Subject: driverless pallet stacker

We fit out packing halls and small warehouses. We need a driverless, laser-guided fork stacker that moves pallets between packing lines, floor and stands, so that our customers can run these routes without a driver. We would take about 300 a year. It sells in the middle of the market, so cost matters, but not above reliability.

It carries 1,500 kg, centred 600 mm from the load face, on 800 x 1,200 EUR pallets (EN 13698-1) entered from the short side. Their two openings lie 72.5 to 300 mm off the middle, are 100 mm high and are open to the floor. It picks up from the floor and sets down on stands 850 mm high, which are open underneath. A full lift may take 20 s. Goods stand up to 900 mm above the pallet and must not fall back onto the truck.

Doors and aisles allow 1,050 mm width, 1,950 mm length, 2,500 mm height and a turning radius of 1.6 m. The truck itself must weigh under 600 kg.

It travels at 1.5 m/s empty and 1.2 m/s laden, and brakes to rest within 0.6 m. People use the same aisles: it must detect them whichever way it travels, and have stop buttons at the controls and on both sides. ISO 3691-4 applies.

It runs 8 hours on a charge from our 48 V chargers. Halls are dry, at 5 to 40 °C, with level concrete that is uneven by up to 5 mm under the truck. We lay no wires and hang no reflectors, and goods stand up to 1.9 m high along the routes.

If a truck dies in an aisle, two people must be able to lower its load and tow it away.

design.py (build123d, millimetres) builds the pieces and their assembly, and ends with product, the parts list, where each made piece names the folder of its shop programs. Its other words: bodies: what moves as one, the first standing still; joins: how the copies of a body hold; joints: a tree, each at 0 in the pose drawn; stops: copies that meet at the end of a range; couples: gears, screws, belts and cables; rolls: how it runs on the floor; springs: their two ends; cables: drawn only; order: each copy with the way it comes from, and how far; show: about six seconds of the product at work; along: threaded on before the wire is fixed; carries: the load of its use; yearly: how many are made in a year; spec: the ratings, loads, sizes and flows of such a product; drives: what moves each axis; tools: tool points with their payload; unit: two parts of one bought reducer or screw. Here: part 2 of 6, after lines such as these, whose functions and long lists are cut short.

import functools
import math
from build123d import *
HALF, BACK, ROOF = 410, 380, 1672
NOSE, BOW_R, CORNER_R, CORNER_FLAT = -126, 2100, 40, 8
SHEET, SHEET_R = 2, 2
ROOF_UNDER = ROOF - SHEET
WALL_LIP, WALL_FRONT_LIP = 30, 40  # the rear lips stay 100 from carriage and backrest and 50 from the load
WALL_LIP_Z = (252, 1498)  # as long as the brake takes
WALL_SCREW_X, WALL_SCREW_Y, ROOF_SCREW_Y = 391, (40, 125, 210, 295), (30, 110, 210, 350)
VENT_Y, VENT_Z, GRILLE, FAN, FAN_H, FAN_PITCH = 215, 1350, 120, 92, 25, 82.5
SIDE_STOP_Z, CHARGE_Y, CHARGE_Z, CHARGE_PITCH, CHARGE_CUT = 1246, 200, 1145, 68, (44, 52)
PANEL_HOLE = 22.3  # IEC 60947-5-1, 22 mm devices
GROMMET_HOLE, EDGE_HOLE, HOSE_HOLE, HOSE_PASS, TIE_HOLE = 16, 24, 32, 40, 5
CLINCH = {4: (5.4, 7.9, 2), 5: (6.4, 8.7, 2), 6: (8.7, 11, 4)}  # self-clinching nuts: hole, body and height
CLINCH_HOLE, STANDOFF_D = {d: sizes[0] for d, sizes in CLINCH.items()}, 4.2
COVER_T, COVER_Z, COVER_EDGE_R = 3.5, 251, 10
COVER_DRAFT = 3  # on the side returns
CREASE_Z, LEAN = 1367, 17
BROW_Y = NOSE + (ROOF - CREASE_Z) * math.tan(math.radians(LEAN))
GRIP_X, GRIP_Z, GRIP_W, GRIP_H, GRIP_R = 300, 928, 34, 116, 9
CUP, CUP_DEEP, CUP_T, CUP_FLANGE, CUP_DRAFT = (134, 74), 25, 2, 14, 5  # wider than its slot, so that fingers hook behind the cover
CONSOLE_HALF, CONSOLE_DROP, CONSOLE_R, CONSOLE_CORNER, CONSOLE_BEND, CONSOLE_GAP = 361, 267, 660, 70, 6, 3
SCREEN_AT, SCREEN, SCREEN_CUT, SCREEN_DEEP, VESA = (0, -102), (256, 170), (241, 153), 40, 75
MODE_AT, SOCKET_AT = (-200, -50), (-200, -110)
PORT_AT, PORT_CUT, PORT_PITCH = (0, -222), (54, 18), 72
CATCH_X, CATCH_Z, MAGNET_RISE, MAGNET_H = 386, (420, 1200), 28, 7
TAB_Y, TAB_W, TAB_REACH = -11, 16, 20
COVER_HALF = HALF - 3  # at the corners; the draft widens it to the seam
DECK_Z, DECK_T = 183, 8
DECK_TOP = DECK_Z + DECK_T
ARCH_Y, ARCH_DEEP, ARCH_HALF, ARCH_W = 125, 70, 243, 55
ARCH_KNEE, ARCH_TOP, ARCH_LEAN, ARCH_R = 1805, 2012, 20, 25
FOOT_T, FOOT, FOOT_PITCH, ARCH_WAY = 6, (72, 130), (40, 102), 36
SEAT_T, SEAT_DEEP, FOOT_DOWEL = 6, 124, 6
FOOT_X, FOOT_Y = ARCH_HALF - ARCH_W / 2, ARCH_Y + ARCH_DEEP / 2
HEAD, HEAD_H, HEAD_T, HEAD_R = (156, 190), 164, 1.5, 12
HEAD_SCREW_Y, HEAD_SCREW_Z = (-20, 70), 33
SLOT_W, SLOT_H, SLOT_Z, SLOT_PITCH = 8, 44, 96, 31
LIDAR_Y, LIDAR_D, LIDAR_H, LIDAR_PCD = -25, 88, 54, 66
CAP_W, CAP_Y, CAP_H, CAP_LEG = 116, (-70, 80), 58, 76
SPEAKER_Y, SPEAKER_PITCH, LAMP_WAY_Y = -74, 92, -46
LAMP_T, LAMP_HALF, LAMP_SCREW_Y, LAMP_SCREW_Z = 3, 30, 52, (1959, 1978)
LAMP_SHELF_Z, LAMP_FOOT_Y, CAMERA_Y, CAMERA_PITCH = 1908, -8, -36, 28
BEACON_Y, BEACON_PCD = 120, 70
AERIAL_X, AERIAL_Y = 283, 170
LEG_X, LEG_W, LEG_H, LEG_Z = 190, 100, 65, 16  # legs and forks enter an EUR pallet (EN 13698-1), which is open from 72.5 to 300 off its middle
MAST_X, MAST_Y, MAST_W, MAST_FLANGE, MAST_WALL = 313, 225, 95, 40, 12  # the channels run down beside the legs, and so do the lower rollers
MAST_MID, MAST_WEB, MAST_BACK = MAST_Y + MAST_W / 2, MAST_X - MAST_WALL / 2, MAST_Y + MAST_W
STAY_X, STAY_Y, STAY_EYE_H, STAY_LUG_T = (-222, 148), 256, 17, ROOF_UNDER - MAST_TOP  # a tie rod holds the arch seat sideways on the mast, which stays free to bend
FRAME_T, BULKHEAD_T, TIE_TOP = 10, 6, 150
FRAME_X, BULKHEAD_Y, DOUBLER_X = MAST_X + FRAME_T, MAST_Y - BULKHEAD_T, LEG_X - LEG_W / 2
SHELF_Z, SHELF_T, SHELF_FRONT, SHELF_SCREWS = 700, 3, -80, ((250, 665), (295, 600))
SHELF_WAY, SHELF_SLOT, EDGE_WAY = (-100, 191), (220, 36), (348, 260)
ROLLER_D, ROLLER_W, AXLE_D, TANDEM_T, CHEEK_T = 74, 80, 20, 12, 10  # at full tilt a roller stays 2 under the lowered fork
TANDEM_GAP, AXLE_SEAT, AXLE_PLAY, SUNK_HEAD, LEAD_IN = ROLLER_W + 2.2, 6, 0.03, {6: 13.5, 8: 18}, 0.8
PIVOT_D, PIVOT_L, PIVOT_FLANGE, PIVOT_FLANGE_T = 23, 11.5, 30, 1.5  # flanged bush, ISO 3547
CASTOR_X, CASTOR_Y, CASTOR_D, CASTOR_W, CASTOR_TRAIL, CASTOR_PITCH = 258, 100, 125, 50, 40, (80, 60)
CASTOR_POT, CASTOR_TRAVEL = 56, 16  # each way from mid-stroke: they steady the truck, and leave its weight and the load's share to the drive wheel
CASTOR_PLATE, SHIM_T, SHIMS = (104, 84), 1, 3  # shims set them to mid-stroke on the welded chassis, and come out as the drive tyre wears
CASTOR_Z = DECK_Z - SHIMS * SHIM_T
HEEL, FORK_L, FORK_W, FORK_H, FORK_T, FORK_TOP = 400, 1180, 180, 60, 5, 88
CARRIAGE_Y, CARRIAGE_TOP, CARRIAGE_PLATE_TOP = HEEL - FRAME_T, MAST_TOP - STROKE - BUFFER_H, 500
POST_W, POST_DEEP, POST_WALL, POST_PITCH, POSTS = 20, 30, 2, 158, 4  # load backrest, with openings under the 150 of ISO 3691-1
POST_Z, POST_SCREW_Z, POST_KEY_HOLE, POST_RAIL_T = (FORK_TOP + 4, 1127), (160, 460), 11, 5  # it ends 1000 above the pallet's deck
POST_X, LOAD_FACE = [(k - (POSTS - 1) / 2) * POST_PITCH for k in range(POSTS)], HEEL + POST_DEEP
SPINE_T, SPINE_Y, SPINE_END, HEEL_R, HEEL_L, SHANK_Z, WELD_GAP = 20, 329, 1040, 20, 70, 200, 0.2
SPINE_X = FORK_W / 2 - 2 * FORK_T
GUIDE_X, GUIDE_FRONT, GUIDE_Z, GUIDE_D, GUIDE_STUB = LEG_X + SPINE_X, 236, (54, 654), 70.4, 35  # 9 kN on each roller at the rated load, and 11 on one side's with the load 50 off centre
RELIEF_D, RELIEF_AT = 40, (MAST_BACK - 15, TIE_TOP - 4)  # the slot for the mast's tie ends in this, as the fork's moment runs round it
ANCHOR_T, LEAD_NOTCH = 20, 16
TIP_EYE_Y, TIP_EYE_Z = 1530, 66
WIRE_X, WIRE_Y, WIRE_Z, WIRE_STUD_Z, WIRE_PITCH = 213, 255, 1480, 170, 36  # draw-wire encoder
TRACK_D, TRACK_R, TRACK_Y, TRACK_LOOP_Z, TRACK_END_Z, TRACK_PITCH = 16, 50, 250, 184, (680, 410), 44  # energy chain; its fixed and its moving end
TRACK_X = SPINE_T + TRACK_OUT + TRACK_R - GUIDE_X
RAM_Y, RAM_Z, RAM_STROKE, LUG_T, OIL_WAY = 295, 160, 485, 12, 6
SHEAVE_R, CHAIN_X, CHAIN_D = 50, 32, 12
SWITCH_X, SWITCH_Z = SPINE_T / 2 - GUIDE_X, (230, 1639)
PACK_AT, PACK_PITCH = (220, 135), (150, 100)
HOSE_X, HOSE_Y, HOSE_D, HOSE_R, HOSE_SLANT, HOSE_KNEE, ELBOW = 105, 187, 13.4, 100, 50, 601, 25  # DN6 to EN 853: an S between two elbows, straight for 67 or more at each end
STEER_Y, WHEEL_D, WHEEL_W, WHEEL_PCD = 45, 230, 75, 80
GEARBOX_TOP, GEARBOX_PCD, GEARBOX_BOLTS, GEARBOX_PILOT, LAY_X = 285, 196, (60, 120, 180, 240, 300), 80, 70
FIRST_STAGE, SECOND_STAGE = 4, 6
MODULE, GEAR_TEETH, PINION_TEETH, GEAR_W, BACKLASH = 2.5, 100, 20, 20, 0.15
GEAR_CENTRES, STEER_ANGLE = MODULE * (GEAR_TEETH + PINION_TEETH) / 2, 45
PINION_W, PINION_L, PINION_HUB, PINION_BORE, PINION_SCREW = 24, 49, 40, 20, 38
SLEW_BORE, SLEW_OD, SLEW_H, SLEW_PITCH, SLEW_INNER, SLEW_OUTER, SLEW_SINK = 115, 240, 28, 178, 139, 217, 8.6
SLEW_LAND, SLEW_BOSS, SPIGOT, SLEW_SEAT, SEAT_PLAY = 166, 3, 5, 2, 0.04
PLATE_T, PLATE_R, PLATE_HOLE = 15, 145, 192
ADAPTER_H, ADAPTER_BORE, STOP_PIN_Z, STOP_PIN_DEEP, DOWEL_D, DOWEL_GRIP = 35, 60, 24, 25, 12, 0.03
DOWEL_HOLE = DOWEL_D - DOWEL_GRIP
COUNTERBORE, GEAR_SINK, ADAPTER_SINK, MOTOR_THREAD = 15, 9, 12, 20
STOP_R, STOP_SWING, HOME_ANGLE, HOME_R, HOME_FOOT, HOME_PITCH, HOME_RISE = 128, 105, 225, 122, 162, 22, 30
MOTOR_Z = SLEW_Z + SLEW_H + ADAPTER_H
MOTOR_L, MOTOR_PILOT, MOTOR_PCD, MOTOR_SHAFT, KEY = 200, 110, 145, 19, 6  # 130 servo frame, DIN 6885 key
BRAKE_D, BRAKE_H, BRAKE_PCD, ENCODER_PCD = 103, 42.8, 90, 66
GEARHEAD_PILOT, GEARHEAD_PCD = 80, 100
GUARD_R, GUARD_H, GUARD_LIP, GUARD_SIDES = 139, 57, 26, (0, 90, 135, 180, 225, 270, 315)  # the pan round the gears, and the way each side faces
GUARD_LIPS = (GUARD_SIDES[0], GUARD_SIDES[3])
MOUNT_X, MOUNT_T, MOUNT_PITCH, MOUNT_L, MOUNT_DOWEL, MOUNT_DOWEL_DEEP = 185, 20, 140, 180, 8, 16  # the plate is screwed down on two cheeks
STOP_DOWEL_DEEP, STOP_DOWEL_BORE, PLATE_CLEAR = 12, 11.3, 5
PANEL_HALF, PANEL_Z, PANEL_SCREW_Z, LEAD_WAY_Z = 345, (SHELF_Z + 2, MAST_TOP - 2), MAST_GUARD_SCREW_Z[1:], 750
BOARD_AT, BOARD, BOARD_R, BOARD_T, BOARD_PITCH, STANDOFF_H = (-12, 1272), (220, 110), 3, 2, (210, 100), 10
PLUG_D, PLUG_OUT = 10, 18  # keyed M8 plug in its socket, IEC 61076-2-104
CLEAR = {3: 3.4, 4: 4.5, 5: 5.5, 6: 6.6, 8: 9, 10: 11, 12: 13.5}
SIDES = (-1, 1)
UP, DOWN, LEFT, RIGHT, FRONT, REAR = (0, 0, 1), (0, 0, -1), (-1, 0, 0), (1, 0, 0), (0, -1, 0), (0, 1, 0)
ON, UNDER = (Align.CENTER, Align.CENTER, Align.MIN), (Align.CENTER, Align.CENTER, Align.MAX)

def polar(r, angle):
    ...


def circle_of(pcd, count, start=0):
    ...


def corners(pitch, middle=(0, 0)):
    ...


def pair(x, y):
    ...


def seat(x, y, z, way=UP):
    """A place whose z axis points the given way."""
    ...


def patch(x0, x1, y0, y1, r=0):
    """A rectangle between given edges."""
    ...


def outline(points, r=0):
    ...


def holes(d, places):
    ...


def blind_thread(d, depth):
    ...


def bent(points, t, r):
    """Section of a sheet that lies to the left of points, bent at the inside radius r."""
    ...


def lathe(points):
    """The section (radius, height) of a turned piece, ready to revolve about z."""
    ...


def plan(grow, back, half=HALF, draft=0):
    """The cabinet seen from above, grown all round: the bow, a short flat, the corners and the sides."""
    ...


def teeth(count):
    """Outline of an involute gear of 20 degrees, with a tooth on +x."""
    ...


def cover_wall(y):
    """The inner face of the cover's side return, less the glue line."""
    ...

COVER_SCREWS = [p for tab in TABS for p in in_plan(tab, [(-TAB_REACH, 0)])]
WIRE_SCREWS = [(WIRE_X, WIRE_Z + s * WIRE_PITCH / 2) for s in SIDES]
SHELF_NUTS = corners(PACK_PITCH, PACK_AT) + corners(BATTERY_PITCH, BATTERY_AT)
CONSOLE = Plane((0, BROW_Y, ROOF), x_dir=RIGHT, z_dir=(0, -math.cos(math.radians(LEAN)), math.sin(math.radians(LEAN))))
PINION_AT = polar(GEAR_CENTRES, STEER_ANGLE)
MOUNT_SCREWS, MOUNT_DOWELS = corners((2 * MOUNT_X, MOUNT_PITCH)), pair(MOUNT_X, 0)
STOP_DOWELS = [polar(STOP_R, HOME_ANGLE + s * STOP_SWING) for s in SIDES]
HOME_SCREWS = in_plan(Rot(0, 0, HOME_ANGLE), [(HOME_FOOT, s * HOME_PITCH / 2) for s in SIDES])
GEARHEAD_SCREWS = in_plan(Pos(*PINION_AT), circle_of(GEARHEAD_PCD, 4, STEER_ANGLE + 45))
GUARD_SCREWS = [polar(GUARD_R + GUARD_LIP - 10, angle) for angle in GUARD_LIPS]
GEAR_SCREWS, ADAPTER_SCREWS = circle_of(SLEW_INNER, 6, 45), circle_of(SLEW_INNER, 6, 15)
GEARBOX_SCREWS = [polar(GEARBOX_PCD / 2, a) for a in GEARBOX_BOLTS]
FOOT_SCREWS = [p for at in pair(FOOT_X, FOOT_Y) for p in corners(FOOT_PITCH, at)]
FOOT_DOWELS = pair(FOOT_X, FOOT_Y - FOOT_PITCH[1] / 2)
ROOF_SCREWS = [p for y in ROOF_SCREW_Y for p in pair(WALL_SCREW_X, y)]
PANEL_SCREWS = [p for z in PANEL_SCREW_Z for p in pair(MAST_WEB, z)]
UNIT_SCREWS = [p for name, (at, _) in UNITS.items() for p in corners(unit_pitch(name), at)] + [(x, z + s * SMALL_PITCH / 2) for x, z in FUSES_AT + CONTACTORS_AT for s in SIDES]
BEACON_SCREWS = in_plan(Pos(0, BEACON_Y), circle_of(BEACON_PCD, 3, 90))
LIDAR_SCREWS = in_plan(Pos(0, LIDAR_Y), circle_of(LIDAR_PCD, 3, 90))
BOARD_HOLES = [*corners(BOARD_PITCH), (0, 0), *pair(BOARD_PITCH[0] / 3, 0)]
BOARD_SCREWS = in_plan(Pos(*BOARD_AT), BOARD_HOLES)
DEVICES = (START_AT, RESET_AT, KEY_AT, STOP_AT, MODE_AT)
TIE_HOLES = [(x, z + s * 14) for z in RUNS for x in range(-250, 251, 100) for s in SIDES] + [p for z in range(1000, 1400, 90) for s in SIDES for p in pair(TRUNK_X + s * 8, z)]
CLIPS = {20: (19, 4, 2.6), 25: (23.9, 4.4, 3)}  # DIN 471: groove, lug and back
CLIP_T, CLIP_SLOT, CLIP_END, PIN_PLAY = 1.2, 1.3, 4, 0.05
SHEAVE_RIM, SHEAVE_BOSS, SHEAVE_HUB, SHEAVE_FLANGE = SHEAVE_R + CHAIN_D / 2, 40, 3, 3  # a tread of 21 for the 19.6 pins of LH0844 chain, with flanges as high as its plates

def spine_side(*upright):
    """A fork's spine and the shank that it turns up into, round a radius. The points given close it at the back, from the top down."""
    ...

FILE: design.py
def make_roller_plate():  # in one with the outer spine
    tie = MAST_BACK - MAST_WALL / 2
    with BuildPart() as plate:
        with BuildSketch():
            add(spine_side((CARRIAGE_Y, CARRIAGE_PLATE_TOP), (MAST_BACK, CARRIAGE_TOP), (GUIDE_FRONT, CARRIAGE_TOP), (GUIDE_FRONT, LEG_Z)))
            with Locations((tie, LEG_Z)):  # straddles the mast's tie
                SlotCenterToCenter(2 * (TIE_TOP - LEG_Z), MAST_WALL + 8, rotation=90, mode=Mode.SUBTRACT)
            holes(RELIEF_D, [RELIEF_AT])
            add(patch(MAST_MID + 8, CARRIAGE_Y - 26, 240, 465, 30), mode=Mode.SUBTRACT)
            holes(GUIDE_STUB + 0.3, [(MAST_MID, z) for z in GUIDE_Z])
            holes(6, [(WIRE_Y, WIRE_STUD_Z), *[(TRACK_Y, TRACK_END_Z[1] + s * TRACK_PITCH / 2) for s in SIDES]])
        extrude(amount=SPINE_T)
    return plate.part


def make_anchor_bar():
    half = LEG_X - SPINE_X
    with BuildPart() as bar:
        with BuildSketch():
            add(patch(-half, half, SPINE_Y - RAM_Y, CARRIAGE_Y - RAM_Y))
            holes(86, [(0, 0)])
            holes(CLEAR[12], pair(CHAIN_X, SHEAVE_R))
        extrude(amount=ANCHOR_T)
    return bar.part


def make_heel_block():  # backs the fork's top between its shanks, and rests on the leg when the forks are down
    half = SPINE_X - SPINE_T
    with BuildPart() as block:
        with BuildSketch():
            add(patch(-half, half, SPINE_Y, CARRIAGE_Y))
            add(patch(-half, 12 - half, CARRIAGE_Y - LEAD_NOTCH, CARRIAGE_Y), mode=Mode.SUBTRACT)  # passes the tip sensor's plug
        extrude(amount=ANCHOR_T / 2, both=True)
    return block.part


def make_top_bar():  # ties the inner shanks to the roller plates, and passes the sheaves
    half, waist = GUIDE_X - SPINE_T, RAM_Y + SHEAVE_RIM + 6
    with BuildPart() as bar:
        extrude(outline([(-half, CARRIAGE_Y), (-half, SPINE_Y + 10), (-100, SPINE_Y + 10), (-60, waist), (60, waist), (100, SPINE_Y + 10), (half, SPINE_Y + 10), (half, CARRIAGE_Y)]), amount=ANCHOR_T, dir=UP)
    return bar.part


def make_eye_plate():  # holds the sensor in the fork tip
    with BuildPart() as plate:
        with BuildSketch():
            add(patch(-20, 20, -16, FORK_TOP - FORK_T - TIP_EYE_Z))
            holes(12, [(0, 0)])
        extrude(amount=FORK_T)
    return plate.part


def make_backrest_post():  # screwed on the carriage plate, with the screws' heads inside it
    with BuildPart() as post:
        with BuildSketch(Plane.XY.offset(POST_Z[0])):
            RectangleRounded(POST_W, POST_DEEP, POST_WALL)
            Rectangle(POST_W - 2 * POST_WALL, POST_DEEP - 2 * POST_WALL, mode=Mode.SUBTRACT)
        extrude(amount=POST_Z[1] - POST_Z[0])
        for side, d in zip(SIDES, (CLEAR[6], POST_KEY_HOLE)):
            with Locations(*[seat(0, side * POST_DEEP / 2, z, (0, side, 0)) for z in POST_SCREW_Z]):
                Hole(d / 2, 2 * POST_WALL)
    return post.part


def make_backrest_rail():
    with BuildPart() as rail:
        Box(POST_DEEP, POST_RAIL_T, 2 * POST_X[-1] + POST_W)
    return rail.part


# ---------------------------------------------------------------- Steered drive


def make_drive_plate():
    pilot, ring = (GEARHEAD_PILOT + SEAT_PLAY) / 2, (SLEW_OD + SEAT_PLAY) / 2
    with BuildPart() as plate:
        with BuildSketch():
            Circle(PLATE_R)
            RectangleRounded(2 * MOUNT_X + 36, MOUNT_L, 15)
            with Locations(Rot(0, 0, STEER_ANGLE)):
                add(patch(0, GEAR_CENTRES + 52, -52, 52, 20))
            with Locations(Rot(0, 0, HOME_ANGLE)):
                add(patch(0, HOME_FOOT + 16, -28, 28, 10))
            add(patch(-MOUNT_X, MOUNT_X, BULKHEAD_Y - PLATE_CLEAR - STEER_Y, MAST_Y), mode=Mode.SUBTRACT)
            holes(PLATE_HOLE, [(0, 0)])
            holes(CLEAR[10], MOUNT_SCREWS)
            holes(MOUNT_DOWEL + 0.4, MOUNT_DOWELS)
            holes(8, circle_of(SLEW_OUTER, 12))
            holes(6, GEARHEAD_SCREWS + GUARD_SCREWS)
            holes(4, HOME_SCREWS)
        extrude(amount=PLATE_T)
        revolve(lathe([(0, 0), (ring + 0.5, 0), (ring, 0.5), (ring, SLEW_SEAT), (0, SLEW_SEAT)]), Axis.Z, mode=Mode.SUBTRACT)
        with Locations((*PINION_AT, PLATE_T)):
            CounterSinkHole(pilot, pilot + LEAD_IN, counter_sink_angle=90)
        with Locations(*[(x, y, PLATE_T - STOP_DOWEL_BORE) for x, y in STOP_DOWELS]):  # the dowel stops on the drill's cone, over a hole to knock it out
            CounterSinkHole(CLEAR[6] / 2, DOWEL_HOLE / 2, counter_sink_angle=118)
        with Locations(*[(x, y, PLATE_T) for x, y in STOP_DOWELS]):
            CounterSinkHole(DOWEL_HOLE / 2, DOWEL_D / 2 + 0.5, STOP_DOWEL_BORE, 90)
    return plate.part


def make_ring_gear():
    with BuildPart() as gear:
        extrude(teeth(GEAR_TEETH), amount=GEAR_W, dir=UP)
        top = GEAR_W + SLEW_BOSS
        spigot, bore = (SLEW_BORE - SEAT_PLAY) / 2, (GEARBOX_PILOT + SEAT_PLAY) / 2
        revolve(lathe([(0, GEAR_W), (SLEW_LAND / 2, GEAR_W), (SLEW_LAND / 2, top), (spigot, top), (spigot, top + SPIGOT - 1), (spigot - 1, top + SPIGOT), (0, top + SPIGOT)]), Axis.Z)
        revolve(lathe([(0, 0), (bore + 1, 0), (bore, 1), (bore, top + SPIGOT), (0, top + SPIGOT)]), Axis.Z, mode=Mode.SUBTRACT)
        with Locations(*[seat(x, y, 0, DOWN) for x, y in GEAR_SCREWS]):
            CounterBoreHole(CLEAR[8] / 2, COUNTERBORE / 2, GEAR_SINK)
        with Locations(*GEARBOX_SCREWS):
            Hole(5)
    return gear.part


def make_gear_guard():
    flat, turns = GUARD_R - SHEET - SHEET_R, [*GUARD_SIDES, GUARD_SIDES[0] + 360]
    halves = [(b - a) / 2 for a, b in zip(turns, turns[1:])]
    reach = [flat * math.tan(math.radians(half)) for half in halves]
    with BuildPart() as guard:
        extrude(outline([polar(math.hypot(flat, r), angle + half) for angle, half, r in zip(turns, halves, reach)]), amount=SHEET, dir=UP)
        for k, angle in enumerate(GUARD_SIDES):
            top = [(GUARD_R, GUARD_H - SHEET), (GUARD_R + GUARD_LIP, GUARD_H - SHEET)] if angle in GUARD_LIPS else [(GUARD_R, GUARD_H - 1)]
            section = Rot(0, 0, angle) * (Plane.XZ.offset(reach[k - 1] - 2) * bent([(flat - 1, 0), (GUARD_R, 0), *top], SHEET, SHEET_R))
            extrude(section, amount=reach[k - 1] + reach[k] - 4, dir=(*polar(1, angle + 90), 0))
        Hole(GEARBOX_PCD / 2 + 15)
        with Locations(*GUARD_SCREWS):
            Hole(CLEAR[6] / 2)
    return guard.part


KEYWAY = PINION_BORE / 2 + 2.8


def make_pinion():
    with BuildPart() as pinion:
        Cylinder(PINION_HUB / 2, PINION_L, align=ON)
        chamfer(pinion.edges().group_by(Axis.Z)[-1], 1)
        extrude(teeth(PINION_TEETH), amount=PINION_W, dir=UP)
        Hole(PINION_BORE / 2)
        chamfer(pinion.edges().filter_by(GeomType.CIRCLE).filter_by(lambda e: abs(e.radius - PINION_BORE / 2) < 0.01), 0.5)
        extrude(patch(0, KEYWAY, -KEY / 2, KEY / 2), amount=PINION_L, mode=Mode.SUBTRACT)
        with Locations(seat(0, 0, PINION_SCREW, LEFT)):
            Cylinder(3, PINION_HUB, align=ON, mode=Mode.SUBTRACT)
    return pinion.part


def make_motor_adapter():
    spigot, pilot, rim = (SLEW_BORE - SEAT_PLAY) / 2, (MOTOR_PILOT + SEAT_PLAY) / 2, SLEW_LAND / 2
    with BuildPart() as adapter:
        revolve(lathe([(ADAPTER_BORE / 2, -SPIGOT), (spigot - 1, -SPIGOT), (spigot, 1 - SPIGOT), (spigot, 0), (rim, 0), (rim, ADAPTER_H - 1), (rim - 1, ADAPTER_H),
                       (pilot + 1, ADAPTER_H), (pilot, ADAPTER_H - 1), (pilot, ADAPTER_H - SPIGOT), (ADAPTER_BORE / 2, ADAPTER_H - SPIGOT)]), Axis.Z)
        with Locations(*[(x, y, ADAPTER_H) for x, y in ADAPTER_SCREWS]):
            CounterBoreHole(CLEAR[8] / 2, COUNTERBORE / 2, ADAPTER_SINK)
        with Locations(*[(x, y, ADAPTER_H) for x, y in circle_of(MOTOR_PCD, 4)]):
            blind_thread(8, MOTOR_THREAD)
        with Locations(seat(*polar(rim, HOME_ANGLE), STOP_PIN_Z, (*polar(1, HOME_ANGLE), 0))):
            Hole(DOWEL_HOLE / 2, STOP_PIN_DEEP)
    return adapter.part


def make_home_bracket():
    web = HOME_FOOT - 17
    with BuildPart() as bracket:
        extrude(Plane.XZ * bent([(HOME_R - 15, HOME_RISE), (web, HOME_RISE), (web, 0), (HOME_FOOT + 10, 0)], SHEET, SHEET_R), amount=20, both=True)
        with Locations((HOME_R, 0)):
            Hole(6.25)
        with Locations(*[(HOME_FOOT, s * HOME_PITCH / 2) for s in SIDES]):
            Hole(CLEAR[4] / 2)
    return bracket.part


# ---------------------------------------------------------------- Cabinet


def make_shelf():
    x, fold = FRAME_X + SHELF_T, 2 * SHELF_T
    with BuildPart() as shelf:
        extrude(Plane.XZ.offset(-SHELF_FRONT - fold) * bent([(x, -125), (x, 0), (-x, 0), (-x, -125)], SHELF_T, SHELF_T), amount=MAST_Y - SHELF_FRONT - fold - 1, dir=REAR)
        for side in SIDES:  # the flanges reach back over the mast gussets
            extrude(Plane.YZ.offset(side * FRAME_X) * patch(BULKHEAD_Y, MAST_BACK - 3, -125, -fold - 4), amount=SHELF_T, dir=(side, 0, 0))
        extrude(Plane.YZ * outline([(SHELF_FRONT, -32), (SHELF_FRONT, -130), (BULKHEAD_Y - 25, -130)]), amount=x + 1, both=True, mode=Mode.SUBTRACT)
        extrude(Plane.YZ * bent([(SHELF_FRONT + 10, 0), (SHELF_FRONT, 0), (SHELF_FRONT, -32)], SHELF_T, SHELF_T), amount=x - fold - 4, both=True)
        with BuildSketch():
            with Locations(PACK_AT):
                Circle(62)
            with Locations(*SHELF_NUTS):
                Circle(CLINCH_HOLE[6] / 2)
            with Locations(SHELF_WAY):
                SlotOverall(*SHELF_SLOT)
            with Locations((HOSE_X, HOSE_Y)):
                Circle(HOSE_HOLE / 2)
        extrude(amount=-SHELF_T, mode=Mode.SUBTRACT)
        with Locations(*[seat(0, y, z - SHELF_Z, RIGHT) for y, z in SHELF_SCREWS]):
            Hole(CLEAR[8] / 2)
    return shelf.part


def make_electrical_plate():
    with BuildPart() as plate:
        with BuildSketch():
            add(patch(-PANEL_HALF, PANEL_HALF, *PANEL_Z, 6))
            holes(TIE_HOLE, TIE_HOLES)
            holes(CLEAR[6], PANEL_SCREWS)
            holes(CLINCH_HOLE[4], UNIT_SCREWS)
            holes(STANDOFF_D, BOARD_SCREWS)
            holes(CLEAR[4], WIRE_SCREWS)
            holes(12.5, [(SWITCH_X, SWITCH_Z[1])])
            holes(GROMMET_HOLE, [(TRACK_X + TRACK_R, LEAD_WAY_Z), (WIRE_X, WIRE_Z)])
        extrude(amount=SHEET)
    return plate.part


def side_wall(charging):
    """The right wall, with its outer face on x = 0."""
    fold, (low, high) = SHEET + SHEET_R, WALL_LIP_Z
    with BuildPart() as wall:
        extrude(Plane.XZ * bent([(-WALL_LIP, DECK_TOP), (0, DECK_TOP), (0, ROOF_UNDER), (-WALL_LIP, ROOF_UNDER)], SHEET, SHEET_R), amount=BACK, dir=REAR)
        with BuildSketch(Plane.YZ):  # room and reliefs for the long flanges
            for edge, way in ((0, 1), (BACK, -1)):
                add(patch(edge, edge + way * fold, low, high))
                for z in WALL_LIP_Z:
                    add(patch(edge, edge + way * (fold + SHEET), z - 1, z + 1))
        extrude(amount=-SHEET, mode=Mode.SUBTRACT)
        extrude(Plane.XY.offset(low + 1) * bent([(-WALL_FRONT_LIP, 0), (0, 0), (0, BACK), (-WALL_LIP, BACK)], SHEET, SHEET_R), amount=high - low - 2, dir=UP)
        with BuildSketch(Plane.YZ):
            with Locations((VENT_Y, VENT_Z)):
                Circle(FAN / 2 - 2)
            with Locations(*corners((FAN_PITCH, FAN_PITCH), (VENT_Y, VENT_Z))):
                Circle(CLEAR[4] / 2)
            with Locations((VENT_Y, SIDE_STOP_Z)):
                Circle(PANEL_HOLE / 2)
            if charging:
                with Locations((CHARGE_Y, CHARGE_Z)):
                    RectangleRounded(*CHARGE_CUT, 3)
                    with GridLocations(0, CHARGE_PITCH, 1, 2):
                        Circle(CLEAR[4] / 2)
        extrude(amount=-SHEET, mode=Mode.SUBTRACT)
        with Locations(*[(WALL_SCREW_X - HALF, y, DECK_TOP) for y in WALL_SCREW_Y]):
            Hole(CLEAR[6] / 2, 5)
        with Locations(*[(WALL_SCREW_X - HALF, y, ROOF_UNDER) for y in ROOF_SCREW_Y], *[seat(CATCH_X - HALF, 0, z + rise, FRONT) for z in CATCH_Z for rise in (0, MAGNET_RISE)]):
            Hole(CLINCH_HOLE[5] / 2, 5)
    return wall.part


def make_right_wall():  # its grille and stop button repeat the left ones
    return side_wall(False)


def make_left_wall():
    with BuildPart() as wall:
        add(mirror(side_wall(True), Plane.YZ, mode=Mode.PRIVATE))
    return wall.part


def shield(half, low, r, corner, high):
    """The console's outline: two straight sides and a round foot."""
    with BuildSketch() as sketch:
        with Locations((0, low + r)):
            Circle(r)
        add(patch(-half, half, low, high), mode=Mode.INTERSECT)
        fillet([v for v in sketch.vertices() if v.Y < high - 1 and abs(v.X) > half - 1], corner)
    return sketch.sketch


def make_roof():
    """Roof and console in one sheet, with the roof's top on z = 0."""
    console = Plane((0, BROW_Y, 0), x_dir=RIGHT, z_dir=CONSOLE.z_dir)
    foot = console.from_local_coords((0, -20))
    with BuildPart() as roof:
        with BuildSketch():
            add(patch(-HALF, HALF, BROW_Y, BACK, 5))
            add(patch(WALL_LIP - HALF, HALF - WALL_LIP, MAST_BACK, BACK + 10, 10), mode=Mode.SUBTRACT)  # ends over the head plate, 110 from a rising load
            add(patch(-CONSOLE_HALF - CONSOLE_GAP, CONSOLE_HALF + CONSOLE_GAP, BROW_Y, BROW_Y + 10), mode=Mode.SUBTRACT)
            holes(CLEAR[5], ROOF_SCREWS + COVER_SCREWS)
            holes(CLEAR[8], FOOT_SCREWS + FOOT_DOWELS)
            holes(ARCH_WAY, pair(FOOT_X, FOOT_Y))
            holes(CLEAR[4], BEACON_SCREWS)
            holes(16, [(0, BEACON_Y)])
            holes(8.4, pair(AERIAL_X, AERIAL_Y))
        extrude(amount=-SHEET)
        extrude(Plane.YZ * bent([(BROW_Y + 12, 0), (BROW_Y, 0), (foot.Y, foot.Z)], SHEET, CONSOLE_BEND), amount=CONSOLE_HALF, both=True)
        with BuildSketch(console):
            add(shield(CONSOLE_HALF, -CONSOLE_DROP, CONSOLE_R, CONSOLE_CORNER, -15))
            holes(PANEL_HOLE, [*DEVICES, SOCKET_AT])
            with Locations(SCREEN_AT):
                RectangleRounded(*SCREEN_CUT, 3, mode=Mode.SUBTRACT)
            with Locations(PORT_AT):
                RectangleRounded(*PORT_CUT, 3, mode=Mode.SUBTRACT)
                holes(CLEAR[3], pair(PORT_PITCH / 2, 0))
        extrude(amount=-SHEET)
    return roof.part


def make_console_rib():
    upper, lower = [CONSOLE.from_local_coords((0, -s, -SHEET)) for s in (14, 165)]
    end = FOOT_Y - SEAT_DEEP / 2
    with BuildPart() as rib:
        extrude(outline([(BROW_Y + 14, -SHEET), (upper.Y, upper.Z - ROOF), (lower.Y, lower.Z - ROOF), (lower.Y + 15, lower.Z - ROOF), (end, -18), (end, -SHEET)]), amount=SHEET, dir=UP)
    return rib.part


def make_arch_seat():  # welded under the roof: carries the arch and its lidar from wall to wall
    half = HALF - WALL_LIP - 4
    with BuildPart() as plate:
        with BuildSketch():
            add(patch(-half, half, FOOT_Y - SEAT_DEEP / 2, FOOT_Y + SEAT_DEEP / 2, 6))
            add(patch(-150, 150, FOOT_Y - SEAT_DEEP, FOOT_Y + 12, 20), mode=Mode.SUBTRACT)
            holes(ARCH_WAY, pair(FOOT_X, FOOT_Y))
            holes(28, pair(AERIAL_X, AERIAL_Y))
            holes(6, FOOT_SCREWS)
        extrude(amount=-SEAT_T)
        with Locations(*FOOT_DOWELS):
            CounterSinkHole((FOOT_DOWEL - DOWEL_GRIP) / 2, FOOT_DOWEL / 2 + 0.4, counter_sink_angle=90)
    return plate.part


def make_stay_lug():  # welded to the arch seat, level with the head plate
    root = FOOT_Y + SEAT_DEEP / 2 - STAY_Y
    with BuildPart() as lug:
        with BuildSketch():
            add(outline([(-42, root), (42, root), (16, 16), (-16, 16)], 3))
            holes(8, [(0, 0)])
        extrude(amount=STAY_LUG_T)
    return lug.part


def make_screen_clamp():
    x, low = SCREEN[0] / 2, -SCREEN_DEEP - SHEET
    with BuildPart() as clamp:
        extrude(Plane.XZ * bent([(-x, -SHEET), (-x, low), (x, low), (x, -SHEET)], SHEET, SHEET_R), amount=50, both=True)
        with Locations(*corners((VESA, VESA))):
            Hole(CLEAR[4] / 2)
    return clamp.part


@functools.cache
def cover_body(inset, low, high, back):
    """The solid inside the front cover's outer face, or inset behind it."""
    with BuildPart() as body:
        extrude(Plane.XY.offset(low) * plan(-inset, back, COVER_HALF, COVER_DRAFT), amount=high - low, dir=UP)
        slope = CONSOLE.offset(-inset)
        split(bisect_by=slope, keep=Keep.BOTTOM)
        face = max(body.faces().filter_by(GeomType.PLANE), key=lambda f: f.normal_at().dot(slope.z_dir))
        fillet([e for e in face.edges() if e.center().Z < high - 1], COVER_EDGE_R - inset)
    return body.part


NOTCH = (CONSOLE_HALF + CONSOLE_GAP, ROOF - CONSOLE_DROP * math.cos(math.radians(LEAN)) - CONSOLE_GAP, 695, CONSOLE_CORNER)


def make_front_cover():
    with BuildPart() as cover:
        add(cover_body(0, COVER_Z, ROOF_UNDER - 1, -2))
        add(cover_body(COVER_T, COVER_Z - 5, ROOF + 5, 5), mode=Mode.SUBTRACT)
        extrude(Plane.XZ * shield(*NOTCH, ROOF + 10), amount=-NOSE, dir=FRONT, mode=Mode.SUBTRACT)
        with BuildSketch(Plane.XZ):  # hand slots
            with Locations(*pair(GRIP_X, GRIP_Z)):
                RectangleRounded(GRIP_W, GRIP_H, GRIP_R)
        extrude(amount=-NOSE, mode=Mode.SUBTRACT)
    return cover.part


def cup_body(grow, margin):
    """The hollow of a pull cup on a plate that reaches margin beyond it, grown by a wall's thickness."""
    wider = grow * math.tan(math.radians(45 - CUP_DRAFT / 2))
    with BuildPart() as body:
        with BuildSketch(Plane.XY.offset(grow)):
            RectangleRounded(CUP[0] + 2 * wider, CUP[1] + 2 * wider, 14 + wider)
        extrude(amount=CUP_DEEP, taper=CUP_DRAFT)
        fillet(body.edges().group_by(Axis.Z)[-1], 6 + grow)
        foot = body.edges().group_by(Axis.Z)[0]
        extrude(Plane.XY.offset(grow) * patch(-CUP[0] / 2 - margin, CUP[0] / 2 + margin, -CUP[1] / 2 - margin, CUP[1] / 2 + margin), amount=10, dir=DOWN)
        fillet([e for e in body.edges() if any((e.center() - rim.center()).length < 0.1 for rim in foot)], 2 * CUP_T + 1 - grow)
    return body.part


def make_pull_cup():  # glued behind a hand slot
    with BuildPart() as cup:
        add(cup_body(CUP_T, CUP_FLANGE))
        add(cup_body(0, CUP_FLANGE + 1), mode=Mode.SUBTRACT)
    return cup.part


def make_cover_bracket():  # glued into the cover: finds its pin and is drawn home by a magnet
    wall = cover_wall(-MAGNET_H)
    with BuildPart() as bracket:
        extrude(bent([(wall - 36 * math.tan(math.radians(COVER_DRAFT)), -MAGNET_H - 36), (wall, -MAGNET_H), (CATCH_X - 16, -MAGNET_H)], SHEET, SHEET_R), amount=45, both=True)
        with BuildSketch(Plane.XZ.offset(MAGNET_H)):  # a slot, as the cover grows with heat
            with Locations((CATCH_X, 0)):
                SlotOverall(12, 8.4, rotation=90)
        extrude(amount=SHEET, mode=Mode.SUBTRACT)
    return bracket.part

def make_cover_tab():  # glued into the cover and screwed to the roof, so that it takes a key to reach the drives
    with BuildPart() as tab:
        extrude(Plane.XZ * bent([(0, -70), (0, 0), (-TAB_REACH - 10, 0)], SHEET, SHEET_R), amount=TAB_W / 2, both=True)
        with Locations((-TAB_REACH, 0)):
            Hole(CLINCH_HOLE[5] / 2)
    return tab.part


# ---------------------------------------------------------------- Arch and head


def arch_line(inset):
    """The arch's outer line, or one inset from it, over its feet."""
    lean, foot = math.radians(ARCH_LEAN), ROOF + FOOT_T
    x, knee, top = ARCH_HALF - inset, ARCH_KNEE - foot - inset * math.tan(lean / 2), ARCH_TOP - foot - inset
    crown = x - (top - knee) * math.tan(lean)
    return [(x, 0), (x, knee), (crown, top), (-crown, top), (-x, knee), (-x, 0)]


def make_arch_cheek():
    with BuildPart() as cheek:
        extrude(bent(arch_line(0), ARCH_W, ARCH_R), amount=SHEET, dir=UP)
    return cheek.part


def make_arch_back():
    with BuildPart() as strip:
        extrude(bent(arch_line(0), SHEET, ARCH_R + ARCH_W - SHEET), amount=ARCH_DEEP / 2 - SHEET, both=True)
        with Locations(seat(0, arch_line(0)[2][1], 0, REAR)):
            Hole(ARCH_WAY / 2, 5)
    return strip.part


def make_arch_lining():
    with BuildPart() as strip:
        extrude(bent(arch_line(ARCH_W - SHEET), SHEET, ARCH_R), amount=ARCH_DEEP / 2 - SHEET, both=True)
    return strip.part


def make_arch_foot():
    with BuildPart() as foot:
        with BuildSketch():
            RectangleRounded(*FOOT, 8)
            holes(ARCH_WAY, [(0, 0)])
            holes(CLEAR[6], corners(FOOT_PITCH))
            holes(FOOT_DOWEL + 0.2, [(0, -FOOT_PITCH[1] / 2)])
        extrude(amount=FOOT_T)
    return foot.part


def make_head_floor():
    x, fold = HEAD[0] / 2 - HEAD_T, SHEET + SHEET_R
    with BuildPart() as floor:
        with BuildSketch():
            RectangleRounded(2 * (x - fold), HEAD[1] - 2 * HEAD_T - 1, HEAD_R - 2)
        extrude(amount=SHEET)
        extrude(Plane.XZ * bent([(-x, 45), (-x, 0), (x, 0), (x, 45)], SHEET, SHEET_R), amount=HEAD[1] / 2 - HEAD_T - HEAD_R - 1, both=True)
        Hole(ARCH_WAY / 2)
        with Locations((0, LAMP_WAY_Y)):  # leads of lamp and camera
            Hole(GROMMET_HOLE / 2)
        with Locations(*pair(SPEAKER_PITCH / 2, SPEAKER_Y), *[seat(0, y, HEAD_SCREW_Z, RIGHT) for y in HEAD_SCREW_Y]):
            Hole(CLINCH_HOLE[4] / 2)
    return floor.part


def make_head_wrap():
    x, y = HEAD[0] / 2, HEAD[1] / 2
    with BuildPart() as wrap:
        extrude(bent([(-0.2, y), (-x, y), (-x, -y), (x, -y), (x, y), (0.2, y)], HEAD_T, HEAD_R), amount=HEAD_H, dir=UP)
        for face, count, both in ((Plane.XZ, 4, False), (Plane.YZ, 5, True)):
            with BuildSketch(face):
                with Locations((0, SLOT_Z)):
                    with GridLocations(SLOT_PITCH, 0, count, 1):
                        SlotOverall(SLOT_H, SLOT_W, rotation=90)
            extrude(amount=y + 1, both=both, mode=Mode.SUBTRACT)
        with Locations(*[seat(0, at, HEAD_SCREW_Z, RIGHT) for at in HEAD_SCREW_Y]):
            Hole(CLEAR[4] / 2)
    return wrap.part


def make_head_lid():
    with BuildPart() as lid:
        with BuildSketch():
            RectangleRounded(*HEAD, HEAD_R + HEAD_T)
            holes(CLEAR[4], LIDAR_SCREWS)
            holes(24, [(0, LIDAR_Y)])
        extrude(amount=SHEET)
    return lid.part


def make_lidar_cap():
    front, back = CAP_Y
    with BuildPart() as cap:
        with BuildSketch(Plane.XY.offset(CAP_H)):
            add(patch(-CAP_W / 2, CAP_W / 2, front, back, 12))
            add(patch(-CAP_LEG / 2 - SHEET, CAP_LEG / 2 + SHEET, back - 8, back), mode=Mode.SUBTRACT)
        extrude(amount=-SHEET)
        extrude(Plane.YZ * bent([(back, 0), (back, CAP_H), (back - 10, CAP_H)], SHEET, SHEET_R), amount=CAP_LEG / 2, both=True)
        extrude(Plane.XZ * patch(12 - CAP_LEG / 2, CAP_LEG / 2 - 12, 10, CAP_H - 12, 5), amount=back, dir=REAR, mode=Mode.SUBTRACT)
    return cap.part


def make_lamp_cheek():
    with BuildPart() as cheek:
        with BuildSketch():
            add(outline([(ARCH_Y, ARCH_TOP), (ARCH_Y, ARCH_TOP - ARCH_W), (92, 1922), (38, 1922), (38, 1992), (70, ARCH_TOP)]))
            holes(CLEAR[5], [(LAMP_SCREW_Y, z) for z in LAMP_SCREW_Z])
        extrude(amount=LAMP_T)
    return cheek.part


def make_lamp_arm():
    low = LAMP_SHELF_Z + LAMP_T
    with BuildPart() as arm:
        with BuildSketch():
            add(outline([(-45, low), (66, low), (66, 1990), (38, 1990), (12, low + 24), (-45, low + 12)]))
            holes(CLINCH_HOLE[5], [(LAMP_SCREW_Y, z) for z in LAMP_SCREW_Z])
        extrude(amount=LAMP_T)
    return arm.part


def make_lamp_shelf():
    with BuildPart() as shelf:
        with BuildSketch():
            add(patch(-LAMP_HALF - 4, LAMP_HALF + 4, -50, 30, 4))
            holes(CLEAR[6], [(0, LAMP_FOOT_Y)])
            holes(CLEAR[4], pair(CAMERA_PITCH / 2, CAMERA_Y))
        extrude(amount=LAMP_T)
    return shelf.part


def make_control_board():
    with BuildPart() as board:
        with BuildSketch():
            RectangleRounded(*BOARD, BOARD_R)
            holes(3.2, BOARD_HOLES)
        extrude(amount=BOARD_T)
    return board.part


# ---------------------------------------------------------------- Bought: fasteners

HEADS = {"ISO4762": {3: (5.5, 3, 2.5), 4: (7, 4, 3), 5: (8.5, 5, 4), 6: (10, 6, 5), 8: (13, 8, 6), 10: (16, 10, 8)}, "ISO7380": {4: (7.6, 2.2, 2.5), 5: (9.5, 2.75, 3), 6: (10.5, 3.3, 4)},
         "ISO10642": {6: (13.44, 3.72, 4), 8: (17.92, 4.96, 5)}}


def bar(d, z0, z1, mode=Mode.ADD):
    """A round feature on the z axis of each current location."""
    with Locations((0, 0, (z0 + z1) / 2)):
        Cylinder(d / 2, abs(z1 - z0), mode=mode)


def block(w, h, z0, z1, r=0, at=(0, 0), mode=Mode.ADD):
    extrude(Plane.XY.offset(z0) * patch(at[0] - w / 2, at[0] + w / 2, at[1] - h / 2, at[1] + h / 2, r), amount=z1 - z0, dir=UP, mode=mode)


def bores(d, places, z0, z1):
    with Locations(*places):
        bar(d, z0, z1, Mode.SUBTRACT)


def hexagon(flats, z0, z1, mode=Mode.ADD):
    extrude(Plane.XY.offset(z0) * outline(circle_of(flats / math.cos(math.pi / 6), 6)), amount=z1 - z0, dir=UP, mode=mode)


def plugs(*places, d=PLUG_D, out=PLUG_OUT):
    """Sockets with their plugs, standing on a unit's case."""
    with Locations(*places):
        bar(d, -2, out)


def radial(r, angle, z):
    return seat(*polar(r, angle), z, (*polar(1, angle), 0))


@functools.cache
def make_screw(standard, d, length):
    head, high, key = HEADS[standard][d]
    top = 0 if standard == "ISO10642" else high
    with BuildPart() as screw:
        if standard == "ISO10642":
            Cone(d / 2, head / 2, high, align=UNDER)
        elif standard == "ISO7380":
            revolve(lathe([(0, 0), (head / 2, 0), (head / 2, 0.15 * high), (0.45 * head, 0.4 * high), (0.22 * head + 0.3, high), (0, high)]), Axis.Z)
        else:
            bar(head, 0, high)
            chamfer(screw.edges().group_by(Axis.Z)[-1], 0.1 * d)
        bar(d, -length, 0)
        hexagon(key, top - 0.55 * high, top, Mode.SUBTRACT)
    return screw.part


def make_set_screw(d, length):
    with BuildPart() as screw:
        bar(d, -length, 0)
        hexagon(d / 2, -d / 2, 0, Mode.SUBTRACT)
    return screw.part


def make_nut(d, flats, high, collar=0):
    with BuildPart() as nut:
        hexagon(flats, 0, high)
        if collar:
            bar(0.92 * flats, high, high + collar)
        Hole(d / 2)
    return nut.part


def make_clinch_nut(d):
    shank, body, high = CLINCH[d]
    with BuildPart() as nut:
        bar(body, 0, high)
        bar(shank, -0.9, 0)
        Hole(d / 2)
    return nut.part


def make_dowel(d, length):
    with BuildPart() as dowel:
        bar(d, 0, length)
        chamfer(dowel.edges().filter_by(GeomType.CIRCLE), d / 10)
    return dowel.part


def make_circlip(d):
    groove, lug, back = CLIPS[d]
    with BuildPart() as clip:
        with BuildSketch():
            with Locations((0, 0.2 * back)):
                Circle(groove / 2 + 0.8 * back)
            add(patch(-6, 6, -groove / 2 - lug + 1, -groove / 4))
            holes(groove, [(0, 0)])
            add(patch(-2, 2, -d, 0), mode=Mode.SUBTRACT)
        extrude(amount=CLIP_T)
    return clip.part


BUSH_PRESS = 0.06  # ISO 3547: a wrapped bush is larger than its H7 housing


def make_bush(bore, outside, length):
    with BuildPart() as bush:
        bar(outside + BUSH_PRESS, 0, length)
        chamfer(bush.edges().filter_by(GeomType.CIRCLE), 0.4)
        Hole(bore / 2)
    return bush.part


def make_bogie_bush():
    with BuildPart() as bush:
        bar(PIVOT_D + BUSH_PRESS, PIVOT_FLANGE_T - PIVOT_L, 0)
        chamfer(bush.edges().group_by(Axis.Z)[0], 0.4)
        bar(PIVOT_FLANGE, 0, PIVOT_FLANGE_T)
        Hole(AXLE_D / 2)
    return bush.part


SPLIT_HOLE, SPLIT_D, SPLIT_LEGS, SPLIT_EYE, SPLIT_GRIP, SPLIT_OPEN = 3.2, 2.8, (20, 23.2), (5.6, 6.4), 12, 60  # ISO 1234


def make_split_pin():
    gap, turn = 0.01 * SPLIT_D, math.radians(SPLIT_OPEN)
    r, h = (SPLIT_EYE[0] - SPLIT_D) / 2 + gap, SPLIT_EYE[1] - SPLIT_EYE[0] / 2
    neck = (h * h + gap * gap - r * r) / (2 * (r - gap))
    x, z = (neck + gap) * r / (neck + r), neck * h / (neck + r)
    with BuildPart() as pin:
        for side, length in zip(SIDES[::-1], SPLIT_LEGS[::-1]):
            with BuildSketch() as section:  # half-round wire, the flat inside
                Circle(SPLIT_D / 2)
                with Locations((side * (gap - SPLIT_D), 0)):
                    Rectangle(2 * SPLIT_D, 2 * SPLIT_D, mode=Mode.SUBTRACT)
            with BuildLine(Plane.XZ) as leg:
                Line((side * gap, 0), (side * gap, -SPLIT_GRIP))
                knee = (side * (gap + SPLIT_D - SPLIT_D * math.cos(turn)), -SPLIT_GRIP - SPLIT_D * math.sin(turn))
                TangentArc((side * gap, -SPLIT_GRIP), knee, tangent=(0, -1))
                rest = length - SPLIT_GRIP - SPLIT_D * turn
                Line(knee, (knee[0] + side * rest * math.sin(turn), knee[1] - rest * math.cos(turn)))
            sweep(section.sketch, path=leg.line)
        with BuildLine(Plane.XZ) as loop:
            foot = TangentArc((-gap, 0), (-x, z), tangent=(0, 1))
            eye = TangentArc((-x, z), (x, z), tangent=foot % 1)
            TangentArc((x, z), (gap, 0), tangent=eye % 1)
        sweep(section.sketch, path=loop.line)
    return pin.part


STAY_L = STAY_X[1] - STAY_X[0]


def make_roof_stay():
    with BuildPart() as stay:
        with Locations(*pair(STAY_L / 2, 0)):
            Cylinder(12, 9)
            Cylinder(6.5, STAY_EYE_H)
        with Locations(seat(0, 0, 0, RIGHT)):
            Cylinder(4, STAY_L - 20)
            Cylinder(7, STAY_L - 60)
        with BuildSketch(*[Plane.YZ.offset(s * (STAY_L / 2 - 28)) for s in SIDES]):  # lock nuts
            RegularPolygon(6.5, 6, major_radius=False)
        extrude(amount=2, both=True)
        bores(8.05, pair(STAY_L / 2, 0), -STAY_EYE_H, STAY_EYE_H)
    return stay.part


def make_standoff():
    with BuildPart() as standoff:
        bar(STANDOFF_D, 0, SHEET + STANDOFF_H)
        Hole(1.5)
    return standoff.part


def make_cover_pin():
    with BuildPart() as pin:
        hexagon(10, 0, MAGNET_H - 1)
        revolve(lathe([(0, -6), (2.5, -6), (2.5, 0), (4, 0), (4, 14), (2, 20), (0, 20)]), Axis.Z)
    return pin.part


def make_magnet():
    with BuildPart() as magnet:
        bar(25, 0, MAGNET_H)
        bar(CLEAR[5], 0, MAGNET_H, Mode.SUBTRACT)
        bar(10.5, 3, MAGNET_H, Mode.SUBTRACT)
    return magnet.part


# ---------------------------------------------------------------- Bought: running gear

CASTOR_AXLE, CASTOR_PLATE_T, CASTOR_CROWN, CASTOR_GAP = CASTOR_D / 2 - CASTOR_Z, 5, 40, CASTOR_W + 4
CASTOR_SHANK, CASTOR_GUIDE, CASTOR_COLLAR, CASTOR_SEAT, CASTOR_SPRING = 30, 30, 48, 54, (41, 6, 76)  # the spring's diameter, wire and length at mid-stroke; it is 92 long when free
CASTOR_ROOF = CASTOR_SEAT + CASTOR_SPRING[2]


def make_castor_plate():
    with BuildPart() as plate:
        block(*CASTOR_PLATE, -CASTOR_PLATE_T, 0, 8)
        bores(CLEAR[8], corners(CASTOR_PITCH), -CASTOR_PLATE_T, 0)
        bar(CASTOR_POT, 0, CASTOR_ROOF + 6)
        chamfer(plate.edges().group_by(Axis.Z)[-1], 2)
        bar(CASTOR_COLLAR + 0.4, CASTOR_GUIDE, CASTOR_ROOF, Mode.SUBTRACT)
        bar(3, CASTOR_ROOF, CASTOR_ROOF + 6, Mode.SUBTRACT)
        block(CASTOR_SHANK + 0.1, CASTOR_SHANK + 0.1, -CASTOR_PLATE_T, CASTOR_GUIDE, 3, mode=Mode.SUBTRACT)
    return plate.part


def make_castor_plunger():
    with BuildPart() as plunger:
        bar(24, CASTOR_SEAT, CASTOR_ROOF - CASTOR_TRAVEL)
        bar(CASTOR_COLLAR, CASTOR_GUIDE + CASTOR_TRAVEL, CASTOR_SEAT)
        block(CASTOR_SHANK, CASTOR_SHANK, 8 - CASTOR_CROWN, CASTOR_GUIDE + CASTOR_TRAVEL, 3)
        bar(74, 8 - CASTOR_CROWN, 18 - CASTOR_CROWN)
        bar(16, -CASTOR_CROWN - 5, 8 - CASTOR_CROWN)
        bar(26, -CASTOR_CROWN - 9, -CASTOR_CROWN - 4.1)
    return plunger.part


def make_castor_spring():
    outside, wire_d, fitted = CASTOR_SPRING
    with BuildPart() as spring:
        bar(outside, 0, fitted)
        Hole(outside / 2 - wire_d)
    return spring.part


def make_castor_fork():
    with BuildPart() as fork:
        extrude(Plane.YZ * outline([(-32, -CASTOR_CROWN), (32, -CASTOR_CROWN), (CASTOR_TRAIL + 16, CASTOR_AXLE - 14), (CASTOR_TRAIL - 16, CASTOR_AXLE - 14)]), amount=CASTOR_GAP / 2 + 4, both=True)
        block(CASTOR_GAP, 200, -DECK_Z, -CASTOR_CROWN - 4, mode=Mode.SUBTRACT)
        bar(74, -CASTOR_CROWN, 7.9 - CASTOR_CROWN)
        bar(16.1, -CASTOR_CROWN - 4, 0, Mode.SUBTRACT)
        with Locations(seat(0, CASTOR_TRAIL, CASTOR_AXLE, RIGHT)):
            Cylinder(7.5, CASTOR_GAP + 11)
    return fork.part


def make_castor_wheel():
    with BuildPart() as wheel:
        Cylinder(CASTOR_D / 2, CASTOR_W)
        fillet(wheel.edges().filter_by(GeomType.CIRCLE), 4)
        for side in SIDES:
            bar(CASTOR_D - 32, side * 10, side * CASTOR_W, Mode.SUBTRACT)
        Cylinder(22, CASTOR_GAP - 0.4)
        Hole(7.55)
    return wheel.part


def make_load_roller():
    with BuildPart() as roller:
        Cylinder(ROLLER_D / 2, ROLLER_W)
        fillet(roller.edges().filter_by(GeomType.CIRCLE), 3)
        Hole(20)
        for side in SIDES:
            bar(47, side * (ROLLER_W / 2 - 14), side * ROLLER_W, Mode.SUBTRACT)
    return roller.part


def make_roller_bearings():
    with BuildPart() as bearings:
        Cylinder(14, ROLLER_W + 2)
        for side in SIDES:
            bar(46.94, side * (ROLLER_W / 2 - 13.9), side * ROLLER_W / 2)
        Hole(AXLE_D / 2)
    return bearings.part


GUIDE_REACH, GUIDE_RACE, GUIDE_SEAT, GUIDE_SCREWS = MAST_X - MAST_WALL - GUIDE_X, 19, 22.5, pair(14, 0)


def make_guide_stub():  # welded in bare; ring and cap go on after coating
    with BuildPart() as stub:
        bar(GUIDE_STUB, -SPINE_T, 0)
        bar(50, 0, 7)
        bar(42, 7, GUIDE_RACE)
        block(15, 21, 10, GUIDE_RACE, mode=Mode.SUBTRACT)
        bores(5, GUIDE_SCREWS, GUIDE_RACE - 11, GUIDE_RACE)
    return stub.part


def make_guide_roller():
    with BuildPart() as ring:
        bar(GUIDE_D, 7.1, GUIDE_REACH - 2)
        chamfer(ring.edges().filter_by(GeomType.CIRCLE), 2)
        Hole(21.05)
        bar(52, GUIDE_RACE - 0.1, GUIDE_REACH, Mode.SUBTRACT)
    return ring.part


def make_guide_cap():
    with BuildPart() as cap:
        bar(51, GUIDE_RACE, GUIDE_REACH - 3)
        bores(CLEAR[5], GUIDE_SCREWS, GUIDE_RACE, GUIDE_REACH)
        bores(9.5, GUIDE_SCREWS, GUIDE_SEAT, GUIDE_REACH)
        with Locations(seat(0, 0, GUIDE_REACH - 10.3, RIGHT)):  # the side roller runs on the web
            Cylinder(10, 14)
    return cap.part


# ---------------------------------------------------------------- Bought: drive

SLEW_TRACK = 8
AXLE_Z, HUB_FACE, HUB_T, HUB_PILOT, WEB_T = WHEEL_D / 2, 8, 14, 50, 12
STAGE_Z, GEARBOX_FLANGE, CROWN_R, BEVEL_R = (246, 266), 12, 60, 10


def make_slew_outer():
    p, mid = SLEW_PITCH / 2 + 0.25, SLEW_H / 2
    with BuildPart() as ring:
        revolve(lathe([(p, 0), (SLEW_OD / 2, 0), (SLEW_OD / 2, SLEW_H - 1), (SLEW_OD / 2 - 1, SLEW_H), (p, SLEW_H), (p, mid + SLEW_TRACK), (p + SLEW_TRACK, mid), (p, mid - SLEW_TRACK)]), Axis.Z)
        with Locations(*[seat(x, y, 0, DOWN) for x, y in circle_of(SLEW_OUTER, 12)]):
            CounterBoreHole(4.5, 7, SLEW_SINK)
    return ring.part


def make_slew_inner():
    p, mid = SLEW_PITCH / 2, SLEW_H / 2
    with BuildPart() as ring:
        revolve(lathe([(SLEW_BORE / 2, 0), (p - 0.25, 0), (p - 0.25, mid - SLEW_TRACK), (p + 0.15, mid - SLEW_TRACK), (p + 0.15 + SLEW_TRACK, mid), (p + 0.15, mid + SLEW_TRACK),
                       (p - 0.25, mid + SLEW_TRACK), (p - 0.25, SLEW_H), (SLEW_BORE / 2, SLEW_H)]), Axis.Z)
        bores(8, GEAR_SCREWS + ADAPTER_SCREWS, 0, SLEW_H)
    return ring.part


def make_gearbox_case():
    axle, top = seat(0, 0, AXLE_Z, RIGHT), GEARBOX_TOP - GEARBOX_FLANGE
    with BuildPart() as case:
        bar(GEARBOX_PCD + 24, top, GEARBOX_TOP)
        bar(GEARBOX_PILOT, top, GEARBOX_TOP + SPIGOT)
        block(LAY_X + 126, 126, WHEEL_D + 8, top, 62, (LAY_X / 2, 0))
        extrude(Plane.YZ.offset(44) * outline([(-70, AXLE_Z), (70, AXLE_Z), (44, WHEEL_D + 10), (-44, WHEEL_D + 10)]), amount=50, dir=RIGHT)
        with Locations(axle):
            bar(140, 44, 104)
            bar(84, 26, 112)
            bar(2 * CROWN_R + 4, 54, 96, Mode.SUBTRACT)
            bar(40.1, 20, 104, Mode.SUBTRACT)
        with Locations((LAY_X, 0)):
            bar(114, STAGE_Z[0] - 0.1, STAGE_Z[1] + 0.1, Mode.SUBTRACT)
            bar(20.1, AXLE_Z + 30, STAGE_Z[1] + 6, Mode.SUBTRACT)
        bar(30, STAGE_Z[0] - 0.1, STAGE_Z[1] + 0.1, Mode.SUBTRACT)
        bar(22.1, STAGE_Z[1], GEARBOX_TOP + SPIGOT, Mode.SUBTRACT)
        bores(CLEAR[10], GEARBOX_SCREWS, top, GEARBOX_TOP)
    return case.part


def make_gearbox_input():
    with BuildPart() as shaft:
        bar(2 * LAY_X / (FIRST_STAGE + 1) - 0.5, *STAGE_Z)
        bar(22, STAGE_Z[1], GEARBOX_TOP + SPIGOT + 1)
        bar(36, GEARBOX_TOP + SPIGOT + 0.2, MOTOR_Z - 8)
        bar(MOTOR_SHAFT, MOTOR_Z - 40, MOTOR_Z, Mode.SUBTRACT)
        block(MOTOR_SHAFT / 2 + 2.8, KEY, MOTOR_Z - 40, MOTOR_Z, at=(MOTOR_SHAFT / 4 + 1.4, 0), mode=Mode.SUBTRACT)
    return shaft.part


def make_gearbox_layshaft():
    with BuildPart() as shaft:
        bar(2 * LAY_X * FIRST_STAGE / (FIRST_STAGE + 1) - 0.5, *STAGE_Z)
        bar(2 * BEVEL_R, AXLE_Z + CROWN_R - 20, STAGE_Z[1] + 5)
    return shaft.part


def make_gearbox_output():
    with BuildPart() as shaft:  # along the wheel's axis
        bar(HUB_PILOT, HUB_FACE - WEB_T, HUB_FACE)
        bar(WHEEL_PCD + 24, HUB_FACE, HUB_FACE + HUB_T)
        bar(40, HUB_FACE, 103)
        bar(2 * CROWN_R, LAY_X + BEVEL_R + 0.5, 95.9)
        bar(60, 54.1, 58)
        bores(10, circle_of(WHEEL_PCD, 5), HUB_FACE, HUB_FACE + HUB_T)
    return shaft.part


def make_wheel_centre():
    with BuildPart() as centre:
        Cylinder(95, WHEEL_W)
        bar(174, HUB_FACE, WHEEL_W, Mode.SUBTRACT)
        bar(174, -WHEEL_W, HUB_FACE - WEB_T, Mode.SUBTRACT)
        Hole(HUB_PILOT / 2 + 0.02)
        bores(CLEAR[10], circle_of(WHEEL_PCD, 5), -WHEEL_W, WHEEL_W)
    return centre.part


def make_wheel_tyre():
    with BuildPart() as tyre:
        Cylinder(WHEEL_D / 2, WHEEL_W)
        fillet(tyre.edges().filter_by(GeomType.CIRCLE), 6)
        Hole(95)
    return tyre.part


MOTOR_FLANGE, BRAKE_SCREWS, ENCODER_H, ENCODER_HUB = 12, circle_of(BRAKE_PCD, 3, 45), 28, 37
TERMINAL_ANGLE, TERMINAL_R, TERMINAL_TOP = 135, 78, 170
BRAKE_PLUG, ENCODER_PLUGS = (BRAKE_D / 2, 195, 30), [(26, angle, 16) for angle in (135, 160)]
RELEASE_ANGLE, RELEASE_Z, RELEASE_R, RELEASE_PIN = 330, 24, 96, 6
